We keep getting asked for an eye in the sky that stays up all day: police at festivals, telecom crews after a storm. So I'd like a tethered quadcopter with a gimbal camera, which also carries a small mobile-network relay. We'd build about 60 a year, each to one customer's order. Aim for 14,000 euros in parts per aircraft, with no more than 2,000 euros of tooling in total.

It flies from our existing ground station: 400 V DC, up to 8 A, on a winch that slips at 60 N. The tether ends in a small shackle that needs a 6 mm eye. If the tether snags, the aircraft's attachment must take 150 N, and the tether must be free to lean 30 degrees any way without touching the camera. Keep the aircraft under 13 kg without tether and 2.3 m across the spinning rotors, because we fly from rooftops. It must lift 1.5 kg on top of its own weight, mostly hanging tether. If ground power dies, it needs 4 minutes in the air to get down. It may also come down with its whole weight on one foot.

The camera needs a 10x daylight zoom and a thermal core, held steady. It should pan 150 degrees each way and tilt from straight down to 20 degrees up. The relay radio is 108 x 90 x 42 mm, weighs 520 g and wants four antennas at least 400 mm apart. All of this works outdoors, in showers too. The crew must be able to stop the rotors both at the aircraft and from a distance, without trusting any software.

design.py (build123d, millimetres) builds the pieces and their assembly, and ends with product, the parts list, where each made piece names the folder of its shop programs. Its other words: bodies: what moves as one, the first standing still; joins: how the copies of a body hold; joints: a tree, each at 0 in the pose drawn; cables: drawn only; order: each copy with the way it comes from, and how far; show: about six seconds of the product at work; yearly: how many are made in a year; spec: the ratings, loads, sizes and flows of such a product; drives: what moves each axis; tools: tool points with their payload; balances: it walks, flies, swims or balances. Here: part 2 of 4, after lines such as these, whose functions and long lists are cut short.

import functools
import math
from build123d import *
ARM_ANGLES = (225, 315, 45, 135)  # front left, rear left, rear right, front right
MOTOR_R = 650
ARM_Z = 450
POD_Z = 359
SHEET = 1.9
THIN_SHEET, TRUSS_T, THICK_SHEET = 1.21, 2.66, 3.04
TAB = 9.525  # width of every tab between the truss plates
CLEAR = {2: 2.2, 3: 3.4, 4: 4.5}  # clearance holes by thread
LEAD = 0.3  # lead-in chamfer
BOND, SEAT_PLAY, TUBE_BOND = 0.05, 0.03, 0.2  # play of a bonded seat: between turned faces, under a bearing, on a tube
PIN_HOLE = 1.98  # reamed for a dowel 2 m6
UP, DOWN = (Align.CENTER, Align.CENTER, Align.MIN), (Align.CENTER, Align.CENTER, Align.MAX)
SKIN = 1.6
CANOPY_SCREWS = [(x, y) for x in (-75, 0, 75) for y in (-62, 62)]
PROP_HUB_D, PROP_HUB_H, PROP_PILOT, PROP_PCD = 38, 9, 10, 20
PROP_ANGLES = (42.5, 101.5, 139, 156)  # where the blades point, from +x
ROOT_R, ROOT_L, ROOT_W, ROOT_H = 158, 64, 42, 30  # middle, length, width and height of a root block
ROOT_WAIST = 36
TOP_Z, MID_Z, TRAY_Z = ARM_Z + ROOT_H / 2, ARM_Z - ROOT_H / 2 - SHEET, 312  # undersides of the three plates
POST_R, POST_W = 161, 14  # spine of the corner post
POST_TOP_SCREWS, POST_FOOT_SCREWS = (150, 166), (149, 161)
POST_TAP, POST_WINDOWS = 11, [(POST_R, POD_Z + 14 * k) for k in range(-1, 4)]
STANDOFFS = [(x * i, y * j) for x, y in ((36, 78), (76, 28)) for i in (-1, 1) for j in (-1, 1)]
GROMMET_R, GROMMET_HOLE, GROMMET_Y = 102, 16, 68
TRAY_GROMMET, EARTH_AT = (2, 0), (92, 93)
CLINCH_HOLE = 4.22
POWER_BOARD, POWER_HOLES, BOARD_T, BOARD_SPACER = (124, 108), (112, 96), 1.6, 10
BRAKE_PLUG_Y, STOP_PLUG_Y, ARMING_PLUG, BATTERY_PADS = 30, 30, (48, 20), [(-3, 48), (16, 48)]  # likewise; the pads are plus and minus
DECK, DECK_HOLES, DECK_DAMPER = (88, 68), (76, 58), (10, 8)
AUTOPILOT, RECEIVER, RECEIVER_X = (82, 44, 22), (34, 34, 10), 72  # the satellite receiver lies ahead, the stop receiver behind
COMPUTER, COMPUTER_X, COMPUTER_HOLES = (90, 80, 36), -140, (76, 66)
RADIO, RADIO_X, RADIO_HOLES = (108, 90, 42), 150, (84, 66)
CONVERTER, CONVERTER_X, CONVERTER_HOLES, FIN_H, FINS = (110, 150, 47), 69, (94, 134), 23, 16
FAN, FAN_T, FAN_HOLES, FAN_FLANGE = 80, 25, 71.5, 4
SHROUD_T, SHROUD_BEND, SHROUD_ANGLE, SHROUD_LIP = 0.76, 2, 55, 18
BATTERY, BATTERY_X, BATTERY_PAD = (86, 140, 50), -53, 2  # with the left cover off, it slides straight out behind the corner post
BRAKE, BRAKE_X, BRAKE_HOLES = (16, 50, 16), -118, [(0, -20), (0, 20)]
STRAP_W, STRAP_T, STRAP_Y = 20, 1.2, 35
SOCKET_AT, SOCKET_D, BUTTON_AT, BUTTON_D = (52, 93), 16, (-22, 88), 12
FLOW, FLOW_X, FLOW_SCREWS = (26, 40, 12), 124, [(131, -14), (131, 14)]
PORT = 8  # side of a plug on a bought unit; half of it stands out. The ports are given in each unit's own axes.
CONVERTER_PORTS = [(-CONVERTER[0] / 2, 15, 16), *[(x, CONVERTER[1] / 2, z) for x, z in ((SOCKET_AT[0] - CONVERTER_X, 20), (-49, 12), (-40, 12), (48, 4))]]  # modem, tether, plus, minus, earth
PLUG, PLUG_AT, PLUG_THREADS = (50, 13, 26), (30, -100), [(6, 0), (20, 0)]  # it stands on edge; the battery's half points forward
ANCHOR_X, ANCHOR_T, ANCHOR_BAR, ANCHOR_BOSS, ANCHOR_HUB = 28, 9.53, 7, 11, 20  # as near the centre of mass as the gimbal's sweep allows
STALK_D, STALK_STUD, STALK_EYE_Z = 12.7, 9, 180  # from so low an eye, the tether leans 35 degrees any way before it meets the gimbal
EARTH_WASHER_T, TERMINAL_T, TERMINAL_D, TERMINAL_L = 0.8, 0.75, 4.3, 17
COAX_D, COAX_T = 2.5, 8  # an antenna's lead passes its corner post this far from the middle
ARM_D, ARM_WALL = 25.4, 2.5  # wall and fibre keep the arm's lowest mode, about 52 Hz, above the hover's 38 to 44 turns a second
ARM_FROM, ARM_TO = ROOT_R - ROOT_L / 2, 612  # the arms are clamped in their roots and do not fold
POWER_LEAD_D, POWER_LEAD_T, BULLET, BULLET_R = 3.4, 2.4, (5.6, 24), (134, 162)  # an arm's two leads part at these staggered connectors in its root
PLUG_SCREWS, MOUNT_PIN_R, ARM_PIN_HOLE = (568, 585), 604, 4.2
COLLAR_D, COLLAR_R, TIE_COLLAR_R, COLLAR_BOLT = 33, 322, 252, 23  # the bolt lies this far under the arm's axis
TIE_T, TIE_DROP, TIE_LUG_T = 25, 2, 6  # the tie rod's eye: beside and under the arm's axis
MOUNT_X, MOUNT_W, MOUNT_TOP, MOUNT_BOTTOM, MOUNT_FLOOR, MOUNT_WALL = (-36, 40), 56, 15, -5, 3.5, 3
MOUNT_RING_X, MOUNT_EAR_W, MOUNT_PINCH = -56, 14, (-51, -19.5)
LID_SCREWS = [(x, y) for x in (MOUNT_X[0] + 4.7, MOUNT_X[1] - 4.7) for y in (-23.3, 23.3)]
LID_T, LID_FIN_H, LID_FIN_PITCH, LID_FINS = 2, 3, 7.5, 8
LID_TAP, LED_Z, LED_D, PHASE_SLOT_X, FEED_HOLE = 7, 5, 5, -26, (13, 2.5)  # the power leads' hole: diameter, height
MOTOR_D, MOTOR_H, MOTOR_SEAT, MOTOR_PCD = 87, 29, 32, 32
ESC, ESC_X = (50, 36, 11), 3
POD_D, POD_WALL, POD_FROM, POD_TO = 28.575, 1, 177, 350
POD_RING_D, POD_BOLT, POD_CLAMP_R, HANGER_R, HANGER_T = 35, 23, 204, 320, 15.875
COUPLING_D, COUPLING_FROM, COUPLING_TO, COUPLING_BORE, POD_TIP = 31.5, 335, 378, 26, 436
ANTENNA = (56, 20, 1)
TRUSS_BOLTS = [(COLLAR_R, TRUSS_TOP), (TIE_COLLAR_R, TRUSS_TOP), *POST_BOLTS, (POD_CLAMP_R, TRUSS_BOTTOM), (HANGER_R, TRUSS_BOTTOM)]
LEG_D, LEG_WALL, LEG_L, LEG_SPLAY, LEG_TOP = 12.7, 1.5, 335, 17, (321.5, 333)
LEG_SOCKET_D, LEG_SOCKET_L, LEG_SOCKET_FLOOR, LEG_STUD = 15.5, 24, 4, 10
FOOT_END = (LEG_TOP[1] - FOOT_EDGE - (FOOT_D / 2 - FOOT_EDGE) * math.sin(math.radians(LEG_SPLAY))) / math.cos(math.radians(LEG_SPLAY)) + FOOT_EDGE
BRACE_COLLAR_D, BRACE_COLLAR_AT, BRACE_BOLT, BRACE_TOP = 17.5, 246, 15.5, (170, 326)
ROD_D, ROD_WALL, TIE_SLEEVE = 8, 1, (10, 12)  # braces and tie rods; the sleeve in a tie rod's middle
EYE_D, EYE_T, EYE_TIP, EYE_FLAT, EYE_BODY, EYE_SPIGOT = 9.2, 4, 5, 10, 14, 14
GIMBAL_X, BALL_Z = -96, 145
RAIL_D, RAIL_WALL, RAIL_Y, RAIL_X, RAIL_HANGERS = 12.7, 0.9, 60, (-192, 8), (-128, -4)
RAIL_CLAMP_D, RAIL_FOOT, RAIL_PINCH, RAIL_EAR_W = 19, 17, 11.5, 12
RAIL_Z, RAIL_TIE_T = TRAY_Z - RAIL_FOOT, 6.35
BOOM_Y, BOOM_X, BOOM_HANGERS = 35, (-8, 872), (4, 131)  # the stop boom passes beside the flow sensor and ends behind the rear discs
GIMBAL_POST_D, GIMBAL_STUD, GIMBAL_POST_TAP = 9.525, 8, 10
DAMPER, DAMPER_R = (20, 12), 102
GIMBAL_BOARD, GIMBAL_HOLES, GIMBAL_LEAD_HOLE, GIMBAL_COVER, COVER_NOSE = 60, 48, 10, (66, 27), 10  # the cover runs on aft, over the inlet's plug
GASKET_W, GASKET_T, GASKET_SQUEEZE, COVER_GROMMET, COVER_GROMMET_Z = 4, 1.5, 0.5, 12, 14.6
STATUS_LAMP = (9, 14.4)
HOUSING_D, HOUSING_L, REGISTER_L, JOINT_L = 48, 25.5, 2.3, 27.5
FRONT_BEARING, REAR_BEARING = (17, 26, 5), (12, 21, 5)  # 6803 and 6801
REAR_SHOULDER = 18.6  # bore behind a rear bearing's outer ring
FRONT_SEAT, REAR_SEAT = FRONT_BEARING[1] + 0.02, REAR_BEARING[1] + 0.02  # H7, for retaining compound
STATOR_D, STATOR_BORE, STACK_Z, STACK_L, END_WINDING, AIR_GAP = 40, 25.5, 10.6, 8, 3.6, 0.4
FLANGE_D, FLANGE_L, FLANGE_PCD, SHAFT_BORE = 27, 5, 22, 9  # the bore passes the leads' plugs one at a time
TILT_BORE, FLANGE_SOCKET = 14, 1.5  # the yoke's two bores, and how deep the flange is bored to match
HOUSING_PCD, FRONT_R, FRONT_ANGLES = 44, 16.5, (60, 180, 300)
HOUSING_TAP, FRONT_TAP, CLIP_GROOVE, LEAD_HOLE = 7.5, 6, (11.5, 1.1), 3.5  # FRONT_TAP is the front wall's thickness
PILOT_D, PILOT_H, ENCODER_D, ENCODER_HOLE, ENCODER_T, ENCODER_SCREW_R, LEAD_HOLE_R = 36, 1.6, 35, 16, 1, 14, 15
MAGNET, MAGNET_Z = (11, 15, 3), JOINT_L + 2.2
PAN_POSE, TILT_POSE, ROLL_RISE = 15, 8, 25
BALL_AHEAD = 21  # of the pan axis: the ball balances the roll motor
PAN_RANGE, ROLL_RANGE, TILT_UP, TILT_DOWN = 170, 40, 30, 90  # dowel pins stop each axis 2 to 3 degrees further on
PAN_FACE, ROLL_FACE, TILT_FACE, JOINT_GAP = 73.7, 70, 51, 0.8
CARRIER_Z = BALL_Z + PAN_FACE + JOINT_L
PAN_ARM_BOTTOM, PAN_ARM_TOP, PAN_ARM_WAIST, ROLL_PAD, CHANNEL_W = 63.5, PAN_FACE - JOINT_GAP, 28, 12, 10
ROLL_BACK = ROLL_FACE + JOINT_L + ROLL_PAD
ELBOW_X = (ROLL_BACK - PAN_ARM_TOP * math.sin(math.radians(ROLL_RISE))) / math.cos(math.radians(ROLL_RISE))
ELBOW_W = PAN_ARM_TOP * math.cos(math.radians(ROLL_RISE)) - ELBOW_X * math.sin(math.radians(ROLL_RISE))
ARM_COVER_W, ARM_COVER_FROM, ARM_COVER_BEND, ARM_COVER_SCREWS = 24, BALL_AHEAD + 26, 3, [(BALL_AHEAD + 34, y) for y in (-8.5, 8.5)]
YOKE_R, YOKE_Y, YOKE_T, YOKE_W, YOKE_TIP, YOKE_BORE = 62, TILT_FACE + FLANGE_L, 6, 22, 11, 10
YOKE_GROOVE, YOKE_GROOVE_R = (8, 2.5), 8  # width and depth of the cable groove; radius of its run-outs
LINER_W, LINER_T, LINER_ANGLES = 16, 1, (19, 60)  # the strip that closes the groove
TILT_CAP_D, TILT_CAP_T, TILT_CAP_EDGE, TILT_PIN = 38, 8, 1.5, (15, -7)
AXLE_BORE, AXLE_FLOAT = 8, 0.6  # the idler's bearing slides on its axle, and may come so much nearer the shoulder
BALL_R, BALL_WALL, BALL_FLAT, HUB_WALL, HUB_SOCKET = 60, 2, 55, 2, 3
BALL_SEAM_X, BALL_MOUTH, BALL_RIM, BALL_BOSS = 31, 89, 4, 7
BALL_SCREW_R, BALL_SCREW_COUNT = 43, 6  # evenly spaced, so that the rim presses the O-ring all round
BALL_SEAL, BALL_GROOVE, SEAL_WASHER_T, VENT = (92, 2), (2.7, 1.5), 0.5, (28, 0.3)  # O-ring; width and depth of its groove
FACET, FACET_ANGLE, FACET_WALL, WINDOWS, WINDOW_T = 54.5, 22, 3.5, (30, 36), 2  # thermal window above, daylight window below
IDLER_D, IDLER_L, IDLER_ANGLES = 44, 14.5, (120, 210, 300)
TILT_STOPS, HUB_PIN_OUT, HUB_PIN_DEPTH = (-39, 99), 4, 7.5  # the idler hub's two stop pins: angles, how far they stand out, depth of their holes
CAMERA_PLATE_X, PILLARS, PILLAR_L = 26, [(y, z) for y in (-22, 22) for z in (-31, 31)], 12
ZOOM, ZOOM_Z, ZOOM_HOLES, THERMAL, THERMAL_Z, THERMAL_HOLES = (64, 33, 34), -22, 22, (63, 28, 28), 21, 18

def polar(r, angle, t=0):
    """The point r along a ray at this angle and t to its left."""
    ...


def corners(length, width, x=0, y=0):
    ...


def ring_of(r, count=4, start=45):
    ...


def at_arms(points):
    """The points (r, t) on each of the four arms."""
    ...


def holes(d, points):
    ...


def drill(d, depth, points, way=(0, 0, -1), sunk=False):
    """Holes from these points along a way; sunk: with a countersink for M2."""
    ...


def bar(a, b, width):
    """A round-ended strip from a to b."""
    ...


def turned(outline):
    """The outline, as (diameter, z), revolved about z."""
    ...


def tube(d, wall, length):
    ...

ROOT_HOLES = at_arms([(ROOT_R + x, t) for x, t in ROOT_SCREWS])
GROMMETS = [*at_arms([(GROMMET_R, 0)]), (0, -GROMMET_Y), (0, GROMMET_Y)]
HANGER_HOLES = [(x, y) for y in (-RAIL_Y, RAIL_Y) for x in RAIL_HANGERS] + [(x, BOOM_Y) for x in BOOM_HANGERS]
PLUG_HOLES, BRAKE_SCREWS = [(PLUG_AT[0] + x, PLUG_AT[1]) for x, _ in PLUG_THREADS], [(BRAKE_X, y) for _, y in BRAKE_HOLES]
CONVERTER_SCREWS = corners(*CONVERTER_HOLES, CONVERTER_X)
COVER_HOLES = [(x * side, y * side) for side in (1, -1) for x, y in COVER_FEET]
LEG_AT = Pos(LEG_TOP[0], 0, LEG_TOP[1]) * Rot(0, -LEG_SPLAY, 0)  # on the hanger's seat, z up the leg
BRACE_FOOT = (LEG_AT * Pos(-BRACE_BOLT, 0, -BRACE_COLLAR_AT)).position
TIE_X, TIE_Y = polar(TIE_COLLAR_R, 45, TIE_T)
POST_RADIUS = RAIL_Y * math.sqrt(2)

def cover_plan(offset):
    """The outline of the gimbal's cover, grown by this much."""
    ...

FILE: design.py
def make_carrier_plate():
    with BuildPart() as plate:
        with BuildSketch():
            add(cover_plan(2))
            for angle in (45, 135):
                SlotCenterToCenter(2 * DAMPER_R, DAMPER[0] + 4, angle)
            with PolarLocations(64.5, 4, 45):
                SlotOverall(16, 12, mode=Mode.SUBTRACT)
            holes(PILOT_D + 0.3, [(0, 0)])
            holes(GIMBAL_POST_D + 4, ring_of(POST_RADIUS))
            holes(CLEAR[3], ring_of(DAMPER_R) + corners(GIMBAL_HOLES, GIMBAL_HOLES))
            holes(CLEAR[2] + 0.2, ring_of(HOUSING_PCD / 2))
        extrude(amount=SHEET)
    return plate.part


def make_gimbal_cover():
    size, height = GIMBAL_COVER
    seat, rim = BOARD_SPACER + BOARD_T, GASKET_T - GASKET_SQUEEZE
    with BuildPart() as cover:
        extrude(Pos(0, 0, rim) * cover_plan(0), height - rim)
        fillet(cover.faces().sort_by(Axis.Z)[-1].edges(), 2)
        extrude(cover_plan(-SKIN), height - SKIN, mode=Mode.SUBTRACT)
        with Locations(*[(x, y, seat) for x, y in corners(GIMBAL_HOLES, GIMBAL_HOLES)]):
            Cylinder(3, 2, align=UP)
            with Locations((0, 0, 1)):
                Cylinder(4.4, height - seat - 2, align=UP)
            Cylinder(CLEAR[3] / 2, 5, align=UP, mode=Mode.SUBTRACT)
            with Locations((0, 0, 2.4)):
                Cylinder(3.1, height, align=UP, mode=Mode.SUBTRACT)
        drill(5, SKIN, [(*STATUS_LAMP, height)])
        drill(COVER_GROMMET, SKIN, [(size / 2 + COVER_NOSE, 0, COVER_GROMMET_Z)], (-1, 0, 0))
    return cover.part


def make_cover_gasket():
    with BuildPart() as gasket:
        extrude(cover_plan((GASKET_W - SKIN) / 2) - cover_plan(-(GASKET_W + SKIN) / 2), GASKET_T)
    return gasket.part


# The gimbal's joint, three times over
FLANGE_HOLES, HOUSING_HOLES = ring_of(FLANGE_PCD / 2), ring_of(HOUSING_PCD / 2)
ENCODER_SCREWS = ring_of(ENCODER_SCREW_R, 2)
ROTOR_Z, ROTOR_L = STACK_Z - 2, STACK_L + 4
REAR_Z = JOINT_L - REAR_BEARING[2]
FLANGE_OUTLINE = [(SHAFT_BORE, FLANGE_SOCKET - FLANGE_L), (TILT_BORE, FLANGE_SOCKET - FLANGE_L), (TILT_BORE, LEAD - FLANGE_L), (TILT_BORE + 2 * LEAD, -FLANGE_L),
                  (FLANGE_D - 0.05 - 2 * LEAD, -FLANGE_L), (FLANGE_D - 0.05, LEAD - FLANGE_L), (FLANGE_D - 0.05, -0.6)]
HOUSING_FRONT = [(23.5, FRONT_BEARING[2]), (FRONT_SEAT, FRONT_BEARING[2]), (FRONT_SEAT, LEAD), (FRONT_SEAT + 2 * LEAD, 0)]
HOUSING_BACK = [(STATOR_D + BOND + 2 * LEAD, HOUSING_L), (STATOR_D + BOND, HOUSING_L - LEAD), (STATOR_D + BOND, STACK_Z), (STATOR_D - 1, STACK_Z), (STATOR_D - 1, FRONT_TAP), (23.5, FRONT_TAP)]


def make_joint_housing():
    with BuildPart() as housing:
        add(turned([*HOUSING_FRONT, (HOUSING_D - 1, 0), (HOUSING_D, 0.5), (HOUSING_D, HOUSING_L), *HOUSING_BACK]))
        drill(2, HOUSING_TAP, [(x, y, HOUSING_L) for x, y in HOUSING_HOLES])
        drill(2, FRONT_TAP, [(*polar(FRONT_R, angle), 0) for angle in FRONT_ANGLES], (0, 0, 1))
        drill(PIN_HOLE, FRONT_TAP, [(FRONT_R, 0, 0)], (0, 0, 1))
    return housing.part


def make_joint_end_plate():
    seat, top, register = REAR_SEAT, JOINT_L + PILOT_H, HOUSING_L - REGISTER_L
    with BuildPart() as plate:
        add(turned([(REAR_SHOULDER, REAR_Z - 1), (25, REAR_Z - 1), (25, register), (STATOR_D - 2 * LEAD, register), (STATOR_D, register + LEAD), (STATOR_D, HOUSING_L),
                    (HOUSING_D, HOUSING_L), (HOUSING_D, JOINT_L), (PILOT_D - 0.05, JOINT_L), (PILOT_D - 0.05, top - LEAD), (PILOT_D - 0.05 - 2 * LEAD, top), (23, top), (23, JOINT_L),
                    (seat + 2 * LEAD, JOINT_L), (seat, JOINT_L - LEAD), (seat, REAR_Z), (REAR_SHOULDER, REAR_Z)]))
        drill(CLEAR[2], 8, [(x, y, top) for x, y in HOUSING_HOLES])
        drill(2, 8, [(x, y, top) for x, y in ENCODER_SCREWS])
        drill(LEAD_HOLE, 8, [(-LEAD_HOLE_R, 0, top)])  # for the motor's leads
    return plate.part


def make_joint_shaft():
    """Bearings and rotor slide on and are bonded, the bearings under a light preload."""
    front, rear, end = FRONT_BEARING[0] - SEAT_PLAY, REAR_BEARING[0] - SEAT_PLAY, MAGNET_Z + MAGNET[2]
    root, groove = CLIP_GROOVE[0], JOINT_L + CLIP_GROOVE[1]
    with BuildPart() as shaft:
        add(turned([*FLANGE_OUTLINE, (19, -0.6), (19, 0), (front, 0), (front, ROTOR_Z + ROTOR_L - LEAD), (front - 2 * LEAD, ROTOR_Z + ROTOR_L),
                    (rear, ROTOR_Z + ROTOR_L), (rear, JOINT_L), (root, JOINT_L), (root, groove), (rear, groove),  # groove to DIN 471
                    (rear, MAGNET_Z - LEAD), (rear - 2 * LEAD, MAGNET_Z), (MAGNET[0] - BOND, MAGNET_Z), (MAGNET[0] - BOND, end), (SHAFT_BORE, end)]))
        drill(2, FLANGE_L, [(x, y, -FLANGE_L) for x, y in FLANGE_HOLES], (0, 0, 1))
    return shaft.part


def make_rotor_spacer():
    return tube(19.5, (19.5 - FRONT_BEARING[0] - 0.1) / 2, ROTOR_Z - FRONT_BEARING[2])


def make_encoder_board():
    with BuildPart() as board:
        with BuildSketch():
            Circle(ENCODER_D / 2)
            holes(ENCODER_HOLE, [(0, 0)])
            holes(CLEAR[2], ENCODER_SCREWS)
            with Locations((-ENCODER_D / 2, 0)):
                SlotOverall(10, 5, mode=Mode.SUBTRACT)  # the motor's leads pass here
        extrude(amount=ENCODER_T)
    return board.part


def make_gimbal_board():
    with BuildPart() as board:
        with BuildSketch():
            RectangleRounded(GIMBAL_BOARD, GIMBAL_BOARD, 4)
            holes(GIMBAL_LEAD_HOLE, [(0, 0)])
            holes(3.2, corners(GIMBAL_HOLES, GIMBAL_HOLES))
        extrude(amount=BOARD_T)
    return board.part


def make_power_board():
    with BuildPart() as board:
        with BuildSketch():
            RectangleRounded(*POWER_BOARD, 4)
            holes(3.2, corners(*POWER_HOLES))
            holes(4.5, BATTERY_PADS)  # plated, for leads of 8 AWG
        extrude(amount=BOARD_T)
    return board.part


# Gimbal links
ROLL_PLANE = Plane((0, 0, 0), x_dir=(-math.sin(math.radians(ROLL_RISE)), 0, math.cos(math.radians(ROLL_RISE))),
                   z_dir=(math.cos(math.radians(ROLL_RISE)), 0, math.sin(math.radians(ROLL_RISE))))  # z along the roll axis
PAN_STOP, PAN_STOP_W, CHANNEL_FLOOR = PAN_RANGE + 2, 2.6, PAN_ARM_BOTTOM + 1.8
PAD_CHANNEL, PAN_STOP_DEPTH, ELBOW_BREAK, PAN_ARM_BLENDS = 6.5, 2.5, 2.5, (12, 6)


def pan_arm_end(length, blend):
    """A disc the size of a motor, running out into the arm's waist."""
    with BuildSketch(mode=Mode.PRIVATE) as end:
        Circle(HOUSING_D / 2)
        Rectangle(length, PAN_ARM_WAIST, align=(Align.MIN, Align.CENTER))
        fillet(end.vertices().filter_by(lambda v: 0 < v.X < HOUSING_D / 2), blend)
    return end.sketch


def make_pan_arm():
    """From under the pan motor back to a slanted pad behind the roll motor, with a channel for the cable."""
    recess, pad = PAN_FACE - FLANGE_L, ROLL_PLANE.offset(ROLL_BACK)
    with BuildPart() as arm:
        extrude(Pos(BALL_AHEAD, 0, PAN_ARM_BOTTOM) * pan_arm_end(ELBOW_X + 10 - BALL_AHEAD, PAN_ARM_BLENDS[0]), PAN_ARM_TOP - PAN_ARM_BOTTOM)
        extrude(pad * pan_arm_end(ELBOW_W + 5, PAN_ARM_BLENDS[1]), -ROLL_PAD)
        split(bisect_by=pad, keep=Keep.BOTTOM)
        split(bisect_by=Plane.XY.offset(PAN_ARM_TOP), keep=Keep.BOTTOM)
        split(bisect_by=Plane((ELBOW_X - ELBOW_BREAK, 0, PAN_ARM_TOP), z_dir=(1, 0, math.sqrt(3))), keep=Keep.BOTTOM)  # clears the cover's bend
        drill(FLANGE_D, PAN_ARM_TOP - recess, [(BALL_AHEAD, 0, PAN_ARM_TOP)])
        with BuildSketch(Plane.XY.offset(CHANNEL_FLOOR)):
            bar((BALL_AHEAD, 0), (ELBOW_X + 10, 0), CHANNEL_W)
        extrude(amount=10, mode=Mode.SUBTRACT)
        with BuildSketch(Plane((BALL_AHEAD, 0, PAN_ARM_TOP))):  # the stop pin's track
            SlotArc(Edge.make_circle(FRONT_R, start_angle=-PAN_STOP, end_angle=PAN_STOP), PAN_STOP_W)
        extrude(amount=-PAN_STOP_DEPTH, mode=Mode.SUBTRACT)
        with BuildSketch(pad):
            bar((0, 0), (ELBOW_W + 5, 0), CHANNEL_W)
        extrude(amount=-PAD_CHANNEL, mode=Mode.SUBTRACT)
        drill(PILOT_D, ROLL_PAD, [pad.origin], -pad.z_dir)
        drill(CLEAR[2], ROLL_PAD, [pad.from_local_coords(p) for p in HOUSING_HOLES], -pad.z_dir)
        drill(CLEAR[2], 6, [(BALL_AHEAD + x, y, PAN_ARM_BOTTOM) for x, y in FLANGE_HOLES], (0, 0, 1), sunk=True)
        drill(2, 10, [(x, y, PAN_ARM_TOP) for x, y in ARM_COVER_SCREWS])
    return arm.part


ARM_COVER_ANGLE = 90 - ROLL_RISE
ARM_COVER_SETBACK = ARM_COVER_BEND * math.tan(math.radians(ARM_COVER_ANGLE / 2))
ARM_COVER_FLAT, ARM_COVER_LEG = ELBOW_W - ARM_COVER_SETBACK, ELBOW_X - ARM_COVER_SETBACK - ARM_COVER_FROM


def arm_cover_disc():
    with BuildSketch(mode=Mode.PRIVATE) as disc:
        Circle(HOUSING_D / 2)
        Rectangle(ARM_COVER_FLAT, ARM_COVER_W, align=(Align.MIN, Align.CENTER))
        holes(CLEAR[2] + 0.2, HOUSING_HOLES)
    return disc.sketch


def arm_cover_strip():
    with BuildSketch(mode=Mode.PRIVATE) as strip:
        Rectangle(ARM_COVER_LEG, ARM_COVER_W, align=(Align.MIN, Align.CENTER))
        fillet(strip.vertices().group_by(Axis.X)[-1], 3)
        holes(CLEAR[2] + 0.4, [(ARM_COVER_LEG + ARM_COVER_FROM - x, y) for x, y in ARM_COVER_SCREWS])
    return strip.sketch


def make_arm_cover():
    """Closes the roll encoder's room and, past its bend, the cable channel."""
    bend = Axis((ARM_COVER_FLAT, 0, -ARM_COVER_BEND), (0, 1, 0))
    with BuildPart() as cover:
        extrude(arm_cover_disc(), THIN_SHEET)
        revolve(cover.faces().sort_by(Axis.X)[-1], bend, ARM_COVER_ANGLE)
        extrude((Pos(ARM_COVER_FLAT, 0) * arm_cover_strip()).rotate(bend, ARM_COVER_ANGLE), THIN_SHEET)
    return cover.part


YOKE_BACK = ROLL_FACE - JOINT_GAP


def yoke_groove_path(inset=YOKE_GROOVE_R):
    """From the roll axis to the tip beyond the tilt axis, this far inside the groove's floor."""
    r, y = YOKE_R + YOKE_GROOVE[1] - inset, YOKE_Y + YOKE_GROOVE[1] - inset
    knee = math.degrees(math.asin(y / r))
    return Wire([Edge.make_circle(r, start_angle=0, end_angle=knee), Edge.make_line(polar(r, knee), (-YOKE_TIP, y))])


def make_yoke():
    """A U about the ball: x along the roll axis, y along the tilt axis."""
    sides = []
    for r, y, back, corner in ((YOKE_R + 10, YOKE_Y + YOKE_T, YOKE_BACK, 16), (YOKE_R, YOKE_Y, YOKE_R + 1, 10)):
        with BuildSketch() as side:
            Circle(r)
            with Locations((0, 0)):
                Rectangle(back, 2 * y, align=(Align.MIN, Align.CENTER), mode=Mode.INTERSECT)
            Rectangle(YOKE_TIP + (r == YOKE_R), 2 * y, align=(Align.MAX, Align.CENTER))
            fillet(side.vertices().filter_by(lambda v: v.X > 1 and abs(v.Y) > 1), corner)
        sides.append(side.sketch)
    with BuildPart() as yoke:
        extrude(sides[0] - sides[1], YOKE_W / 2, both=True)
        with BuildSketch():  # flat seat for the heads of the flange's screws
            RectangleRounded(YOKE_R, FLANGE_D + 10, 6, align=(Align.MIN, Align.CENTER))
        extrude(amount=YOKE_W / 2, both=True, mode=Mode.SUBTRACT)
        with BuildSketch():  # cable groove on the side that faces the ball
            for stretch in yoke_groove_path().edges():
                SlotArc(stretch, 2 * YOKE_GROOVE_R)
        extrude(amount=YOKE_GROOVE[0] / 2, both=True, mode=Mode.SUBTRACT)
        drill(FLANGE_D, FLANGE_L - JOINT_GAP, [(YOKE_BACK, 0, 0)], (-1, 0, 0))
        drill(YOKE_BORE, 10, [(YOKE_BACK, 0, 0)], (-1, 0, 0))
        drill(CLEAR[2], 6, [(YOKE_R, y, z) for y, z in FLANGE_HOLES], (1, 0, 0), sunk=True)
        drill(TILT_BORE, 2 * (YOKE_Y + YOKE_T), [(0, -YOKE_Y - YOKE_T, 0)], (0, 1, 0))
        drill(CLEAR[2], YOKE_T, [(x, YOKE_Y, z) for x, z in FLANGE_HOLES], (0, 1, 0))
        drill(2, YOKE_T, [(x, -YOKE_Y, z) for x, z in FLANGE_HOLES], (0, -1, 0))
        drill(PIN_HOLE, YOKE_T, [(TILT_PIN[0], -YOKE_Y - YOKE_T, TILT_PIN[1])], (0, 1, 0))
    return yoke.part


def make_yoke_liner():
    """Keeps the leads in the yoke's groove and off the ball."""
    with BuildPart() as liner:
        with BuildSketch(Plane.XZ.rotated((0, 0, LINER_ANGLES[0]))):
            with Locations((YOKE_R - LINER_T / 2, 0)):
                Rectangle(LINER_T, LINER_W)
        revolve(axis=Axis.Z, revolution_arc=LINER_ANGLES[1] - LINER_ANGLES[0])
    return liner.part


def make_tilt_pilot():
    """Centres the tilt shaft's flange in the yoke's bore; z points into the ball. The leads pass through its slot."""
    d, length = TILT_BORE - SEAT_PLAY, YOKE_T + FLANGE_SOCKET - 0.2
    with BuildPart() as pilot:
        add(turned([(0, 0), (d - 2 * LEAD, 0), (d, LEAD), (d, length - LEAD), (d - 2 * LEAD, length), (0, length)]))
        with Locations((0, 0, YOKE_T - YOKE_GROOVE[1])):
            Box(TILT_BORE, YOKE_GROOVE[0], length, align=UP, mode=Mode.SUBTRACT)
    return pilot.part


def tilt_cap_slot():
    with BuildSketch(mode=Mode.PRIVATE) as slot:
        with Locations((-YOKE_TIP - 3, 0)):
            RectangleRounded(TILT_CAP_D, YOKE_W + 0.2, 3.5, align=(Align.MIN, Align.CENTER))
    return slot.sketch


def make_tilt_cap():
    """Covers the yoke's end; z points outward, the yoke leaves toward +x."""
    with BuildPart() as cap:
        Cylinder(TILT_CAP_D / 2, TILT_CAP_T, align=UP)
        chamfer(cap.edges().sort_by(Axis.Z)[-1], TILT_CAP_EDGE)
        extrude(tilt_cap_slot(), YOKE_T, mode=Mode.SUBTRACT)
        drill(CLEAR[2], 3, [(x, y, TILT_CAP_T) for x, y in FLANGE_HOLES], sunk=True)
    return cap.part


def make_idler_hub():
    """Carries the ball's second bearing; its mass balances the tilt motor about the roll axis."""
    seat = REAR_SEAT
    with BuildPart() as hub:
        add(turned([(REAR_SHOULDER, REAR_BEARING[2]), (seat, REAR_BEARING[2]), (seat, LEAD), (seat + 2 * LEAD, 0), (IDLER_D - 1, 0), (IDLER_D, 0.5), (IDLER_D, IDLER_L - 0.5),
                    (IDLER_D - 1, IDLER_L), (REAR_SHOULDER, IDLER_L)]))
        drill(2, HOUSING_TAP, [(*polar(FRONT_R, angle), 0) for angle in IDLER_ANGLES], (0, 0, 1))
        drill(PIN_HOLE, HUB_PIN_DEPTH, [(*polar(FRONT_R, angle), 0) for angle in TILT_STOPS], (0, 0, 1))
    return hub.part


def make_idler_axle():
    """Goes in from outside, through the yoke, once the ball is between its arms; z = 0 is the bearing's face."""
    d, seat, back, end = REAR_BEARING[0] - SEAT_PLAY, TILT_BORE - SEAT_PLAY, TILT_FACE - YOKE_Y - YOKE_T, REAR_BEARING[2] + 2
    return turned([(AXLE_BORE, back), (seat - 2 * LEAD, back), (seat, back + LEAD), (seat, -AXLE_FLOAT - LEAD), (seat - 2 * LEAD, -AXLE_FLOAT), (d, -AXLE_FLOAT),
                   (d, end - 1), (d - 1.2, end), (AXLE_BORE, end)])


FACETS = [Plane((0, 0, 0), x_dir=(0, 1, 0), z_dir=(-math.cos(math.radians(a)), 0, math.sin(math.radians(a)))) for a in (FACET_ANGLE, -FACET_ANGLE)]
MOTOR_SIDE, IDLER_SIDE = Pos(0, TILT_FACE, 0) * Rot(90, 0, 0), Pos(0, -TILT_FACE, 0) * Rot(-90, 0, 0)  # z points into the ball
TILT_HOUSING = MOTOR_SIDE * Rot(0, 0, -90)  # turned so that the encoder's plugs lie between the cameras
HUB_SCREWS = [side * Pos(*polar(FRONT_R, angle), -HUB_WALL) * Rot(180, 0, 0) for side, angles in ((TILT_HOUSING, FRONT_ANGLES), (IDLER_SIDE, IDLER_ANGLES)) for angle in angles]
HUB_PINS = [IDLER_SIDE * Pos(*polar(FRONT_R, angle), -HUB_PIN_OUT) for angle in TILT_STOPS]
BALL_SCREWS = ring_of(BALL_SCREW_R, BALL_SCREW_COUNT, 180 / BALL_SCREW_COUNT)


def ball(r, flat, facet):
    with BuildPart(mode=Mode.PRIVATE) as solid:
        Sphere(r, rotation=(90, 0, 0))
        Box(2 * r + 2, 2 * flat, 2 * r + 2, mode=Mode.INTERSECT)
        for plane in FACETS:
            split(bisect_by=plane.offset(facet), keep=Keep.BOTTOM)
    return solid.part


def ribbed_bosses(points, width):
    """Bosses at these points, each joined to the ball's wall by a web."""
    for y, z in points:
        reach = BALL_R / math.hypot(y, z)
        bar((y, z), (y * reach, z * reach), width)


def make_ball_front_shell():
    """The body of the ball, with the seats for both hubs and the windows, four short webs for the camera plate, and a rim with the O-ring's groove."""
    with BuildPart() as inside:
        with BuildSketch(Plane.YZ.offset(BALL_SEAM_X)):
            Circle(BALL_R)
            holes(BALL_MOUTH, [(0, 0)])
        extrude(amount=-BALL_RIM)
        with BuildSketch(Plane.YZ.offset(BALL_SEAM_X)):
            ribbed_bosses(BALL_SCREWS, BALL_BOSS)
        extrude(amount=-BALL_BOSS - 0.5)
        with BuildSketch(Plane.YZ.offset(CAMERA_PLATE_X)):
            ribbed_bosses(PILLARS, BALL_BOSS)
        extrude(amount=-PILLAR_L)
    with BuildPart() as shell:
        add(ball(BALL_R, BALL_FLAT, FACET) - (ball(BALL_R - BALL_WALL, TILT_FACE - HUB_SOCKET, FACET - FACET_WALL) - inside.part))
        split(bisect_by=Plane.YZ.offset(BALL_SEAM_X), keep=Keep.BOTTOM)
        with BuildSketch(Plane.YZ.offset(BALL_SEAM_X)):
            Circle(BALL_SEAL[0] / 2 + BALL_GROOVE[0])
            holes(BALL_SEAL[0], [(0, 0)])
        extrude(amount=-BALL_GROOVE[1], mode=Mode.SUBTRACT)
        drill(FLANGE_D + 1, 2 * BALL_R, [(0, -BALL_R, 0)], (0, 1, 0))
        for side, hub in ((1, HOUSING_D), (-1, IDLER_D)):
            drill(TILT_CAP_D, 3, [(0, side * (TILT_FACE + HUB_WALL), 0)], (0, side, 0))
            drill(hub + 0.8, HUB_SOCKET, [(0, side * TILT_FACE, 0)], (0, -side, 0))  # the hubs are bedded here in sealant
        with Locations(*HUB_SCREWS):
            Cylinder(CLEAR[2] / 2 + 0.1, HUB_WALL, align=DOWN, mode=Mode.SUBTRACT)
        with Locations(*HUB_PINS):
            Cylinder(1.4, HUB_PIN_OUT, align=UP, mode=Mode.SUBTRACT)
        for plane, d in zip(FACETS, WINDOWS):
            drill(d + 0.4, WINDOW_T + 0.3, [plane.offset(FACET).origin], -plane.z_dir)
            drill(d - 4, FACET_WALL + 0.5, [plane.offset(FACET).origin], -plane.z_dir)
        drill(3, 6, [*[(CAMERA_PLATE_X, *at) for at in PILLARS], *[(BALL_SEAM_X, *at) for at in BALL_SCREWS]], (-1, 0, 0))  # for heat-set inserts M2
    return shell.part


BALL_SCREW_X = BALL_SEAM_X + BALL_RIM


def make_ball_rear_shell():
    """A cap whose flat rim presses the O-ring."""
    with BuildPart() as room:
        Sphere(BALL_R - BALL_WALL, rotation=(0, 90, 0))
        split(bisect_by=Plane.YZ.offset(BALL_SEAM_X))
        with BuildSketch(Plane.YZ.offset(BALL_SEAM_X)):
            Circle(BALL_R)
            holes(BALL_MOUTH, [(0, 0)])
        extrude(amount=BALL_RIM, mode=Mode.SUBTRACT)
        with BuildSketch(Plane.YZ.offset(BALL_SEAM_X)):
            ribbed_bosses(BALL_SCREWS, BALL_BOSS + 2)
        extrude(amount=BALL_R, mode=Mode.SUBTRACT)
    with BuildPart() as shell:
        Sphere(BALL_R, rotation=(0, 90, 0))
        split(bisect_by=Plane.YZ.offset(BALL_SEAM_X))
        add(room.part, mode=Mode.SUBTRACT)
        drill(CLEAR[2] + 0.2, BALL_RIM, [(BALL_SCREW_X, y, z) for y, z in BALL_SCREWS], (-1, 0, 0))
        drill(5.6, 20, [(BALL_SCREW_X, y, z) for y, z in BALL_SCREWS], (1, 0, 0))
    return shell.part


CAMERA_SCREWS = corners(ZOOM_HOLES, ZOOM_HOLES, 0, ZOOM_Z) + corners(THERMAL_HOLES, THERMAL_HOLES, 0, THERMAL_Z)


def make_camera_plate():
    with BuildPart() as plate:
        with BuildSketch():
            RectangleRounded(2 * PILLARS[-1][0] + 8, 2 * PILLARS[-1][1] + 10, 4)
            with Locations((0, 2)):
                SlotOverall(24, 8, mode=Mode.SUBTRACT)  # for the cables
            holes(CLEAR[2] + 0.2, PILLARS + CAMERA_SCREWS)
        extrude(amount=SHEET)
    return plate.part


# Bought units
def make_motor_base():
    """Outrunner 8108: four M4 on a circle of 32."""
    with BuildPart() as base:
        with BuildSketch():
            Circle(MOTOR_D / 2 - 1.5)
            with PolarLocations(31, 6):
                SlotOverall(22, 13, 90, mode=Mode.SUBTRACT)
        extrude(amount=2.5)
        Cylinder(20, 8, align=UP)
        Cylinder(14, 22.5, align=UP)
        with BuildSketch(Plane.XY.offset(10)):
            Circle(29)
            Circle(27.5, mode=Mode.SUBTRACT)
            with PolarLocations(20, 6, 30):
                Rectangle(16, 3)
        extrude(amount=6)
        drill(24, 23, [(0, 0, 0)], (0, 0, 1))
        drill(4, 7.5, [(x, y, 0) for x, y in ring_of(MOTOR_PCD / 2)], (0, 0, 1))
    return base.part


def make_motor_stator():
    with BuildPart() as stator:
        with BuildSketch(Plane.XY.offset(9)):
            Circle(40.5)
            Circle(29, mode=Mode.SUBTRACT)
        extrude(amount=8)
        with BuildSketch(Plane.XY.offset(5)):
            with PolarLocations(35.5, 36):
                Rectangle(7.5, 4.6)  # coils
        extrude(amount=16)
    return stator.part


def make_motor_bearing():
    return tube(24, 4.48, 5)


def make_motor_bell():
    """Flux ring with 42 magnets, spoked top, shaft, and the propeller's seat: pilot 10, four M3 on a circle of 20."""
    with BuildPart() as bell:
        add(turned([(0, 1), (15, 1), (15, 24), (40, 24), (40, 26), (MOTOR_D - 6, 24), (MOTOR_D - 3, 22), (MOTOR_D - 3, 3.5), (MOTOR_D, 3.5), (MOTOR_D, MOTOR_H - 4),
                    (MOTOR_D - 4, MOTOR_H - 2), (36, MOTOR_H), (34, MOTOR_SEAT), (PROP_PILOT, MOTOR_SEAT), (PROP_PILOT, MOTOR_SEAT + 5.5), (PROP_PILOT - 1, MOTOR_SEAT + 6), (0, MOTOR_SEAT + 6)]))
        with BuildSketch(Plane.XY.offset(8)):
            with PolarLocations(41.6, 42):
                Rectangle(1.4, 5)
        extrude(amount=10)
        with BuildSketch(Plane.XY.offset(23)):
            with PolarLocations(30, 6):
                SlotOverall(24, 14, 90)
        extrude(amount=8, mode=Mode.SUBTRACT)
        drill(3, 7, [(x, y, MOTOR_SEAT) for x, y in ring_of(PROP_PCD / 2)])
    return bell.part


def make_gimbal_stack():
    with BuildPart() as stack:
        add(tube(STATOR_D, (STATOR_D - STATOR_BORE) / 2, STACK_L))
        with PolarLocations(STATOR_BORE / 2, 12):
            Box(2.4, 1.2, STACK_L, align=UP, mode=Mode.SUBTRACT)  # slot mouths
    return stack.part


def make_gimbal_windings():
    with BuildPart() as windings:
        for z in (-END_WINDING, STACK_L):
            with Locations((0, 0, z)):
                add(tube(STATOR_D - 3, 4.45, END_WINDING))
        with Locations((0, 0, -END_WINDING), (0, 0, STACK_L + END_WINDING)):
            with PolarLocations(16, 12):
                Box(6, 0.8, END_WINDING * 1.4, mode=Mode.SUBTRACT)  # between the coils
    return windings.part


def make_gimbal_rotor():
    d = STATOR_BORE - 2 * AIR_GAP
    with BuildPart() as rotor:
        add(tube(d, (d - FRONT_BEARING[0]) / 2, ROTOR_L))
        with PolarLocations(d / 2, 14):
            Box(4, 0.5, ROTOR_L, align=UP, mode=Mode.SUBTRACT)  # between the magnets
    return rotor.part


def make_inner_ring(size):
    return tube(size[0] + 2.9, 1.45, size[2])


def make_outer_ring(size):
    """With its balls and shields, which lie a little under the faces."""
    bore, d, width = size
    return turned([(bore + 3.1, 0.2), (d - 2.8, 0.2), (d - 2.8, 0), (d, 0), (d, width), (d - 2.8, width), (d - 2.8, width - 0.2), (bore + 3.1, width - 0.2)])


def make_circlip():
    """DIN 471, 12 x 1."""
    with BuildPart() as clip:
        with BuildSketch():
            with Locations((0, 0.36)):
                Circle(7.2)
            with Locations((-2.9, -3.9), (2.9, -3.9)):
                Rectangle(3.4, 8, align=(Align.CENTER, Align.MAX))
            Circle(9.05, mode=Mode.INTERSECT)
            holes(CLIP_GROOVE[0], [(0, 0)])
            Rectangle(2.4, 12, align=(Align.CENTER, Align.MAX), mode=Mode.SUBTRACT)
            holes(1.7, [(-2.9, -6.9), (2.9, -6.9)])
        extrude(amount=1)
    return clip.part


def make_case(size, thread=0, points=(), depth=6, fins=0, fin_h=0, edge=3, ports=()):
    """A boxed unit that stands on z = 0, with tapped holes in its base, plugs in its sides and fins along x on its top."""
    with BuildPart() as case:
        with BuildSketch():
            RectangleRounded(size[0], size[1], edge)
        extrude(amount=size[2])
        if fins:
            with Locations((0, 0, size[2])):
                with GridLocations(0, (size[1] - 10) / fins, 1, fins):
                    Box(size[0], (size[1] - 10) / fins - 2, fin_h, align=DOWN, mode=Mode.SUBTRACT)
        for port in ports:
            with Locations(port):
                Box(PORT, PORT, PORT - 2)
        drill(thread, depth, [(x, y, 0) for x, y in points], (0, 0, 1))
    return case.part


def make_converter():
    with BuildPart() as converter:
        add(make_case(CONVERTER, 4, corners(*CONVERTER_HOLES), 9, ports=CONVERTER_PORTS))
        pitch = (CONVERTER[0] - 10) / FINS
        with Locations((0, 0, CONVERTER[2])):  # its fins run across the aircraft
            with GridLocations(pitch, 0, FINS, 1):
                Box(pitch - 2, CONVERTER[1], FIN_H, align=DOWN, mode=Mode.SUBTRACT)
        with Locations(*[(x, y, CONVERTER[2]) for x, y in corners(FAN_HOLES, FAN_HOLES)]):
            Cylinder(4.5, FIN_H + 1, align=DOWN)
            Cylinder(2, 9, align=DOWN, mode=Mode.SUBTRACT)
    return converter.part

def make_fan_frame():
    with BuildPart() as frame:
        with BuildSketch(Plane.XY, Plane.XY.offset(FAN_T - FAN_FLANGE)):
            RectangleRounded(FAN, FAN, 3.5)
        extrude(amount=FAN_FLANGE)
        with Locations(*corners(FAN_HOLES, FAN_HOLES)):
            Cylinder(3.8, FAN_T, align=UP)
            Cylinder(2.15, FAN_T, align=UP, mode=Mode.SUBTRACT)
        Cylinder(FAN / 2 - 0.2, FAN_T, align=UP)
        Cylinder(FAN / 2 - 1.8, FAN_T, align=UP, mode=Mode.SUBTRACT)
        Cylinder(17.5, 3, align=UP)
        for angle in (0, 90):
            Box(FAN - 2, 4, 3, rotation=(0, 0, angle), align=UP)
    return frame.part


def make_fan_rotor():
    with BuildPart() as rotor:
        with Locations((0, 0, 3.4)):
            Cylinder(17.5, FAN_T - 4, align=UP)
        with Locations((0, 0, 14)):
            with PolarLocations(26, 7):
                Box(20, 22, 1.2, rotation=(48, 0, 0))
    return rotor.part


def make_battery_strap():
    height = SHEET + BATTERY_PAD + BATTERY[2]
    with BuildPart() as strap:
        with BuildSketch(Plane.XZ):
            with Locations((0, height / 2)):
                RectangleRounded(BATTERY[0] + 2 * STRAP_T, height + 2 * STRAP_T, STRAP_T)
                Rectangle(BATTERY[0], height, mode=Mode.SUBTRACT)
        extrude(amount=STRAP_W / 2, both=True)
    return strap.part


def make_panel_unit(d, flange_h, length, recess):
    """A socket or button with a threaded barrel: its flange lies under z = 0."""
    return turned([(0, recess - flange_h), (d - 3, recess - flange_h), (d - 3, -flange_h), (d + 3, -flange_h), (d + 3, 0), (d, 0), (d, 9), (d - 2, 9), (d - 2, length), (0, length)])


def make_nut(d, flats, height, collar=0):
    with BuildPart() as nut:
        with BuildSketch():
            RegularPolygon(flats / 2, 6, major_radius=False)
        extrude(amount=height)
        if collar:
            Cylinder(flats * 0.47, height + collar, align=UP)
        Cylinder(d / 2, height + collar, align=UP, mode=Mode.SUBTRACT)
    return nut.part


def make_earth_terminal():
    """Crimp ring M4; its sleeve points to +x."""
    with BuildPart() as terminal:
        with BuildSketch():
            Circle(4)
            Rectangle(9, 3.4, align=(Align.MIN, Align.CENTER))
            holes(4.3, [(0, 0)])
        extrude(amount=TERMINAL_T)
        with Locations(Plane((TERMINAL_L, 0, TERMINAL_D / 2 - 0.4), z_dir=(-1, 0, 0))):
            Cylinder(TERMINAL_D / 2, 10, align=UP)
    return terminal.part


def make_cable_tie():
    """Through two holes of a corner post and round the antenna's lead, which lies toward -y."""
    width, height, band = TAB / 2 + COAX_T + COAX_D / 2 + 0.1, POST_WINDOWS[2][1] - POST_WINDOWS[0][1] - 5.4, 1
    with BuildPart() as tie:
        with BuildSketch(Plane.YZ):
            with Locations((TAB / 2 - width / 2, 0)):
                RectangleRounded(width + 2 * band, height + 2 * band, band)
                Rectangle(width, height, mode=Mode.SUBTRACT)
        extrude(amount=1.25, both=True)
        with Locations((0, TAB / 2, 0)):
            Box(4.6, 3.6, 4.4, align=(Align.CENTER, Align.MIN, Align.CENTER))
    return tie.part


def make_status_lens():
    with BuildPart() as lens:
        Cylinder(3.5, 2, align=UP)
        fillet(lens.edges().sort_by(Axis.Z)[-1], 1.6)
    return lens.part


def make_camera(size, lens_d, pitch):
    """Its back lies on z = 0; the lens points to +z."""
    length, width, height = size
    with BuildPart() as camera:
        add(make_case((width, height, length - 18), 2, corners(pitch, pitch), 5, edge=2))
        with Locations((0, 0, length)):
            Cylinder(lens_d / 2, 18, align=DOWN)
            Cone(lens_d / 2 - 6, lens_d / 2 - 2, 2, align=DOWN, mode=Mode.SUBTRACT)
    return camera.part


def make_damper(d, height, depth):
    """Silicone between two plates, each with an M3 thread."""
    return turned([(3, 0), (d - 1, 0), (d, 1), (d, height - 1), (d - 1, height), (3, height), (3, height - depth), (0, height - depth), (0, depth), (3, depth)])


def make_grommet(hole=GROMMET_HOLE, wall=SHEET):
    return turned([(hole - 4, -2), (hole + 4, -2), (hole + 4, 0), (hole, 0), (hole, wall), (hole + 4, wall), (hole + 4, wall + 2), (hole - 4, wall + 2)])


def make_ball_seal():
    with BuildPart() as seal:
        Torus(sum(BALL_SEAL) / 2, BALL_SEAL[1] / 2)
    return seal.part


def make_feed_bush():
    d, wall = FEED_HOLE[0] + 0.4, MOUNT_X[0] + MOUNT_WALL - ARM_TO + MOTOR_R
    return turned([(11, -wall), (d, -wall), (d, 0), (d + 1, 0), (d + 1, 1), (11, 1)])  # squeezed by its hole


def make_rail_cap():
    plug = RAIL_D - 2 * RAIL_WALL + 0.4  # squeezed by the tube
    return turned([(0, 2), (RAIL_D - 2, 2), (RAIL_D, 1), (RAIL_D, 0), (plug, 0), (plug, -8), (plug - 1.4, -9), (plug - 3.4, -9), (plug - 3.4, 0), (0, 0)])


def make_led():
    with BuildPart() as led:
        Cylinder(2.9, 1, align=UP)
        Cylinder(2.5, 6.1, align=UP)
        with Locations((0, 0, 6.1)):
            Sphere(2.5)
        Box(3, 0.5, 4, align=DOWN)
    return led.part


def make_clinch_nut():
    return turned([(3, -0.9), (CLINCH_HOLE, -0.9), (CLINCH_HOLE, 0), (6.3, 0), (6.3, 1.5), (3, 1.5)])


def make_insert(d, length):
    return turned([(d, 0), (d + 1, 0), (d + 1, -length), (d, -length)])


def make_dowel(length):
    return turned([(0, 0), (1.6, 0), (2, 0.2), (2, length - 0.2), (1.6, length), (0, length)])


@functools.cache
def make_screw(name):
    """ISO 4762 cap, ISO 7380 button or ISO 10642 countersunk screw."""
    kind, size = name.split(" M")
    d, length = map(float, size.split("x"))
    tip = [(0, -length), (0.77 * d, -length), (d, 0.12 * d - length)]
    head, key, top = {"ISO4762": ([(d, 0), (1.7 * d + 0.4, 0), (1.7 * d + 0.4, 0.9 * d), (1.5 * d + 0.5, d)], d - 0.5, d),
                      "ISO7380": ([(d, 0), (1.9 * d, 0), (1.9 * d, 0.08 * d), (1.72 * d, 0.23 * d), (1.35 * d, 0.42 * d), (0.85 * d, 0.55 * d)], d / 2 + 0.5, 0.55 * d),
                      "ISO10642": ([(d, -0.62 * d), (2.24 * d, 0)], 1.3, 0)}[kind]
    with BuildPart() as screw:
        add(turned([*tip, *head, (0, top)]))
        with BuildSketch(Plane.XY.offset(top)):
            RegularPolygon(key / 2, 6, major_radius=False)
        extrude(amount=-(0.55 if kind == "ISO4762" else 0.35) * d, mode=Mode.SUBTRACT)
    return screw.part


def make_window(d):
    return turned([(0, 0), (d, 0), (d, WINDOW_T - 0.2), (d - 0.4, WINDOW_T), (0, WINDOW_T)])


FLOW_HOLES = [(x - FLOW_X, y) for x, y in FLOW_SCREWS]


# Where every copy lies
FLIP, TO_X, FROM_X, TO_Y, FROM_Y = Rot(180, 0, 0), Rot(0, 90, 0), Rot(0, -90, 0), Rot(-90, 0, 0), Rot(90, 0, 0)  # z turned to -z, +x, -x, +y, -y
ARMS = [Rot(0, 0, angle) for angle in ARM_ANGLES]
MOUNT_AT = Pos(MOTOR_R, 0, ARM_Z)
MOTOR_AT = MOUNT_AT * Pos(0, 0, MOUNT_TOP)
ROTORS = [arm * MOTOR_AT * Rot(0, 0, blades - angle) for arm, angle, blades in zip(ARMS, ARM_ANGLES, PROP_ANGLES)]
GIMBAL = Pos(GIMBAL_X, 0, BALL_Z)
PAN = GIMBAL * Rot(0, 0, PAN_POSE)
CENTRE = PAN * Pos(-BALL_AHEAD, 0, 0)
ROLL = CENTRE * Rot(0, -ROLL_RISE, 0)
BALL = CENTRE * Rot(0, TILT_POSE, 0)
HOUSINGS = [GIMBAL * Pos(0, 0, PAN_FACE), ROLL * Pos(ROLL_FACE, 0, 0) * TO_X, BALL * TILT_HOUSING]  # pan, roll, tilt
SHAFTS = [PAN * Pos(0, 0, PAN_FACE), HOUSINGS[1], ROLL * MOTOR_SIDE]
CARRIER = Pos(GIMBAL_X, 0, CARRIER_Z)
DIAGONALS = [CARRIER * Rot(0, 0, 45 + 90 * k) for k in range(4)]
ARM_COVER_AT = ROLL * Pos(ROLL_BACK, 0, 0) * TO_X * Rot(0, 0, 180)
TILT_CAPS = [ROLL * Pos(0, YOKE_Y, 0) * TO_Y, ROLL * Pos(0, -YOKE_Y, 0) * FROM_Y]
CAMERA_PLANE = BALL * Location(Plane.YZ.offset(CAMERA_PLATE_X))
SEAM_PLANE = BALL * Location(Plane.YZ.offset(BALL_SEAM_X))
TRAY_TOP, MID_TOP, TOP_TOP = TRAY_Z + SHEET, MID_Z + SHEET, TOP_Z + SHEET
SHROUD_AT = Pos(CONVERTER_X, 0, TRAY_TOP + CONVERTER[2])
FAN_AT = SHROUD_AT * Pos(0, 0, SHROUD_T)
BRACE_WAY = Vector(BRACE_FOOT.X - BRACE_TOP[0], 0, BRACE_FOOT.Z - BRACE_TOP[1]).normalized()
BRACE_ENDS = [Location(Plane((r, (TAB + EYE_T) / 2, z), x_dir=BRACE_WAY * side, z_dir=(0, 1, 0))) for r, z, side in ((*BRACE_TOP, 1), (BRACE_FOOT.X, BRACE_FOOT.Z, -1))]
TIE_ENDS = [Pos(x * TIE_X, y * TIE_Y, ARM_Z - TIE_DROP) * Rot(0, 0, 90 + 90 * x) for y in (-1, 1) for x in (-1, 1)]
RAIL_CLAMPS = [Pos(x, side * RAIL_Y, RAIL_Z) * Rot(0, 0, 90 + 90 * side) * Rot(0, turn, 0) for side in (-1, 1)
               for x, turn in ((RAIL_HANGERS[0], 0), (GIMBAL_X - RAIL_Y, 180), (GIMBAL_X + RAIL_Y, 180), (RAIL_HANGERS[1], 0))]
RAIL_CLAMPS += [Pos(x, BOOM_Y, RAIL_Z) for x in BOOM_HANGERS]  # the last two hold the stop boom


def each(frames, *places):
    return [frame * place for frame in frames for place in places]


def spots(points, z, turn=Rot(0, 0, 0)):
    return [Pos(x, y, z) * turn for x, y in points]


AT = {
    "Top plate": [Pos(0, 0, TOP_Z)], "Mid plate": [Pos(0, 0, MID_Z)], "Tray": [Pos(0, 0, TRAY_Z)],
    "Root block": each(ARMS, Pos(ROOT_R, 0, ARM_Z)),
    "Root base screw, thread lock": spots(ROOT_HOLES, MID_Z, FLIP),
    "Root clamp screw, thread lock": spots(ROOT_HOLES, TOP_TOP),
    "Arm locating screw, thread lock": each(ARMS, Pos(ROOT_R, -ROOT_WAIST / 2, ARM_Z) * FROM_Y),
    "Corner post": each(ARMS, Pos(POST_R, 0, TRAY_TOP)),
    "Post top screw, thread lock": spots(at_arms([(r, 0) for r in POST_TOP_SCREWS]), MID_TOP),
    "Post foot screw, thread lock": spots(at_arms([(r, 0) for r in POST_FOOT_SCREWS]), TRAY_Z, FLIP),
    "Frame standoff": spots(STANDOFFS, MID_TOP),
    "Standoff screw, thread lock": spots(STANDOFFS, MID_Z, FLIP) + spots(STANDOFFS, TOP_TOP),
    "Grommet": spots(GROMMETS, MID_Z) + spots([TRAY_GROMMET], TRAY_Z),
    "Clinch nut": spots(CANOPY_SCREWS, TOP_Z, FLIP),
    "Canopy": [Pos(0, 0, 0)], "Canopy screw": spots(CANOPY_SCREWS, TOP_TOP + 2.5),
    "Side cover": [Rot(0, 0, 0), Rot(0, 0, 180)], "Cover insert": spots(COVER_HOLES, TRAY_TOP, FLIP), "Cover screw": spots(COVER_HOLES, TRAY_Z, FLIP),

    "Power board": [Pos(0, 0, MID_Z - BOARD_SPACER) * FLIP],
    "Board spacer": spots(corners(*POWER_HOLES), MID_Z - BOARD_SPACER) + each([CARRIER], *spots(corners(GIMBAL_HOLES, GIMBAL_HOLES), SHEET)),
    "Spacer screw, thread lock": spots(corners(*POWER_HOLES), MID_TOP) + each([CARRIER], *spots(corners(GIMBAL_HOLES, GIMBAL_HOLES), 0, FLIP)),
    "Board screw, thread lock": spots(corners(*POWER_HOLES), MID_Z - BOARD_SPACER - BOARD_T, FLIP),
    "Deck damper": spots(corners(*DECK_HOLES), MID_TOP), "Avionics deck": [Pos(0, 0, MID_TOP + DECK_DAMPER[1])],
    "Deck screw, thread lock": spots(corners(*DECK_HOLES), MID_Z, FLIP) + spots(corners(*DECK_HOLES), MID_TOP + DECK_DAMPER[1] + SHEET),
    "Flight controller": [Pos(0, 0, MID_TOP + DECK_DAMPER[1] + SHEET)], "Satellite receiver": [Pos(-RECEIVER_X, 0, TOP_TOP)], "Stop receiver": [Pos(RECEIVER_X, 0, TOP_TOP)],
    "Mission computer": [Pos(COMPUTER_X, 0, MID_Z) * FLIP], "Relay radio": [Pos(RADIO_X, 0, MID_Z) * FLIP],
    "Equipment screw, thread lock": spots(corners(*COMPUTER_HOLES, COMPUTER_X) + corners(*RADIO_HOLES, RADIO_X), MID_TOP) + spots(FLOW_SCREWS, TRAY_TOP) + spots(BRAKE_SCREWS + PLUG_HOLES, TRAY_Z, FLIP),
    "Flow sensor": [Pos(FLOW_X, 0, TRAY_Z) * FLIP], "Battery connector": [Pos(*PLUG_AT, TRAY_TOP)], "Brake resistor": [Pos(BRAKE_X, 0, TRAY_TOP)],
    "Tether converter": [Pos(CONVERTER_X, 0, TRAY_TOP)], "Fan shroud": [SHROUD_AT * Rot(0, 0, 90)],
    "Fan frame": [FAN_AT], "Fan rotor": [FAN_AT], "Fan screw, thread lock": each([FAN_AT], *spots(corners(FAN_HOLES, FAN_HOLES), FAN_T)),
    "Battery pad": [Pos(BATTERY_X, 0, TRAY_TOP)], "Reserve battery": [Pos(BATTERY_X, 0, TRAY_TOP + BATTERY_PAD)],
    "Battery strap": spots([(BATTERY_X, -STRAP_Y), (BATTERY_X, STRAP_Y)], TRAY_Z),
    "Tether socket": spots([SOCKET_AT], TRAY_Z), "Tether socket nut": spots([SOCKET_AT], TRAY_TOP),
    "Arming button": spots([BUTTON_AT], TRAY_Z), "Arming button nut": spots([BUTTON_AT], TRAY_TOP),
    "Tether anchor": [Pos(0, 0, TRAY_Z)], "Tether stalk": [Pos(ANCHOR_X, 0, STALK_EYE_Z) * FROM_X],
    "Anchor screw, thread lock": spots(CONVERTER_SCREWS, TRAY_Z - ANCHOR_T, FLIP),
    "Earth screw": spots([EARTH_AT], TRAY_Z, FLIP), "Earth washer": spots([EARTH_AT], TRAY_TOP),
    "Earth terminal": [Pos(*EARTH_AT, TRAY_TOP + EARTH_WASHER_T + k * TERMINAL_T) * Rot(0, 0, turn) for k, turn in enumerate((180, 0))],
    "Earth nut": spots([EARTH_AT], TRAY_TOP + EARTH_WASHER_T + 2 * TERMINAL_T),

    "Arm tube": each(ARMS, Pos(ARM_FROM, 0, ARM_Z)), "Tube plug": each(ARMS, Pos(ARM_TO, 0, ARM_Z) * FROM_X),
    "Bullet connector": each(ARMS, *[Pos(r, side * POWER_LEAD_T, ARM_Z) * TO_X for r, side in zip(BULLET_R, (1, -1))]),
    "Plug screw, thread lock": each(ARMS, *[Pos(r, side * ARM_D / 2, ARM_Z) * turn for side, turn in ((-1, FROM_Y), (1, TO_Y)) for r in PLUG_SCREWS]),
    "Arm collar": each(ARMS, Pos(COLLAR_R, 0, ARM_Z)),
    "Tie collar": [arm * Pos(TIE_COLLAR_R, 0, ARM_Z) * Rot(0, 0, 180 * (k % 2)) for k, arm in enumerate(ARMS)],
    "Motor mount": each(ARMS, MOUNT_AT),
    "Mount pinch screw, thread lock": each(ARMS, MOUNT_AT * Pos(MOUNT_PINCH[0], -MOUNT_EAR_W / 2, MOUNT_PINCH[1]) * FROM_Y),
    "Mount locating screw, thread lock": each(ARMS, Pos(MOUNT_PIN_R, -COLLAR_D / 2, ARM_Z) * FROM_Y),
    "Controller lid": each(ARMS, MOUNT_AT * Pos(0, 0, MOUNT_BOTTOM)), "Speed controller": each(ARMS, MOUNT_AT * Pos(ESC_X, 0, MOUNT_BOTTOM)),
    "Lid screw, thread lock": each(each(ARMS, MOUNT_AT), *spots(LID_SCREWS, MOUNT_BOTTOM - LID_T, FLIP)),
    "Feed bush": each(ARMS, MOUNT_AT * Pos(MOUNT_X[0] + MOUNT_WALL, 0, FEED_HOLE[1]) * TO_X),
    "Light lens": each(ARMS, MOUNT_AT * Pos(MOUNT_X[1], 0, LED_Z) * Location(Plane.YZ)),
    "Navigation lamp": each(ARMS, MOUNT_AT * Pos(MOUNT_X[1] - MOUNT_WALL - 1, 0, LED_Z) * Location(Plane.YZ)),
    "Motor base": each(ARMS, MOTOR_AT), "Motor stator": each(ARMS, MOTOR_AT), "Motor bearing": each(ARMS, MOTOR_AT * Pos(0, 0, 1), MOTOR_AT * Pos(0, 0, 17.5)), "Motor bell": ROTORS,
    "Motor screw, thread lock": each(each(ARMS, MOTOR_AT), *spots(ring_of(MOTOR_PCD / 2), -MOUNT_FLOOR, FLIP)),
    "Clockwise propeller": each(ROTORS[0::2], Pos(0, 0, MOTOR_SEAT)), "Anticlockwise propeller": each(ROTORS[1::2], Pos(0, 0, MOTOR_SEAT)),
    "Propeller cap": each(ROTORS, Pos(0, 0, MOTOR_SEAT + PROP_HUB_H)),
    "Propeller screw, thread lock": each(ROTORS, *spots(ring_of(PROP_PCD / 2), MOTOR_SEAT + PROP_HUB_H + THICK_SHEET)),

    "Truss plate": each(ARMS, *[Pos(0, side * (TAB + TRUSS_T) / 2, POD_Z) * FROM_Y for side in (-1, 1)]),
    "Truss bolt": each(ARMS, *[Pos(r, TAB / 2 + TRUSS_T, z) * TO_Y for r, z in TRUSS_BOLTS]),
    "Truss nut": each(ARMS, *[Pos(r, -TAB / 2 - TRUSS_T, z) * FROM_Y for r, z in TRUSS_BOLTS]),
    "Pod tube": each(ARMS, Pos(POD_FROM, 0, POD_Z) * TO_X), "Pod clamp": each(ARMS, Pos(POD_CLAMP_R, 0, POD_Z) * FLIP), "Leg hanger": each(ARMS, Pos(HANGER_R, 0, POD_Z)),
    "Pod coupling": each(ARMS, Pos(COUPLING_FROM, 0, POD_Z) * TO_X), "Radome": each(ARMS, Pos(COUPLING_TO, 0, POD_Z)),
    "Antenna": each(ARMS, Pos(POD_TIP - 5 - ANTENNA[0] / 2, 0, POD_Z - ANTENNA[2] / 2)),
    "Cable tie": [arm * Pos(POST_R, 0, POD_Z) * Rot(0, 0, 180 * (k % 2)) for k, arm in enumerate(ARMS)],
    "Leg socket": each(ARMS, LEG_AT), "Leg": each(ARMS, LEG_AT * Pos(0, 0, -LEG_SOCKET_FLOOR - LEG_L)), "Foot": each(ARMS, LEG_AT * Pos(0, 0, -FOOT_END)),
    "Brace collar": each(ARMS, LEG_AT * Pos(0, 0, -BRACE_COLLAR_AT) * TO_X), "Brace": each(ARMS, BRACE_ENDS[0] * Pos(EYE_BODY, 0, 0) * TO_X),
    "Rod eye": each(ARMS, *BRACE_ENDS) + TIE_ENDS,
    "Brace bolt": each(each(ARMS, *BRACE_ENDS), Pos(0, 0, EYE_T / 2)), "Brace nut": each(each(ARMS, *BRACE_ENDS), Pos(0, 0, -EYE_T / 2 - TAB) * FLIP),
    "Tie rod": each(TIE_ENDS[0::2], Pos(EYE_BODY, 0, 0) * TO_X), "Tie screw, thread lock": each(TIE_ENDS, Pos(0, 0, EYE_T / 2)),
    "Tie sleeve": each(TIE_ENDS[0::2], Pos(TIE_X - TIE_SLEEVE[1] / 2, 0, 0) * TO_X),

    "Payload rail": [Pos(RAIL_X[0], side * RAIL_Y, RAIL_Z) * TO_X for side in (-1, 1)], "Rail clamp": RAIL_CLAMPS,
    "Rail pinch screw, thread lock": each(RAIL_CLAMPS, Pos(0, -RAIL_EAR_W / 2, -RAIL_PINCH) * FROM_Y), "Rail hanger screw, thread lock": spots(HANGER_HOLES, TRAY_TOP),
    "Rail cap": [Pos(x, side * RAIL_Y, RAIL_Z) * turn for side in (-1, 1) for x, turn in zip(RAIL_X, (FROM_X, TO_X))],
    "Rail tie": [Pos(RAIL_X[0] + 1, 0, RAIL_Z) * Location(Plane.YZ)],
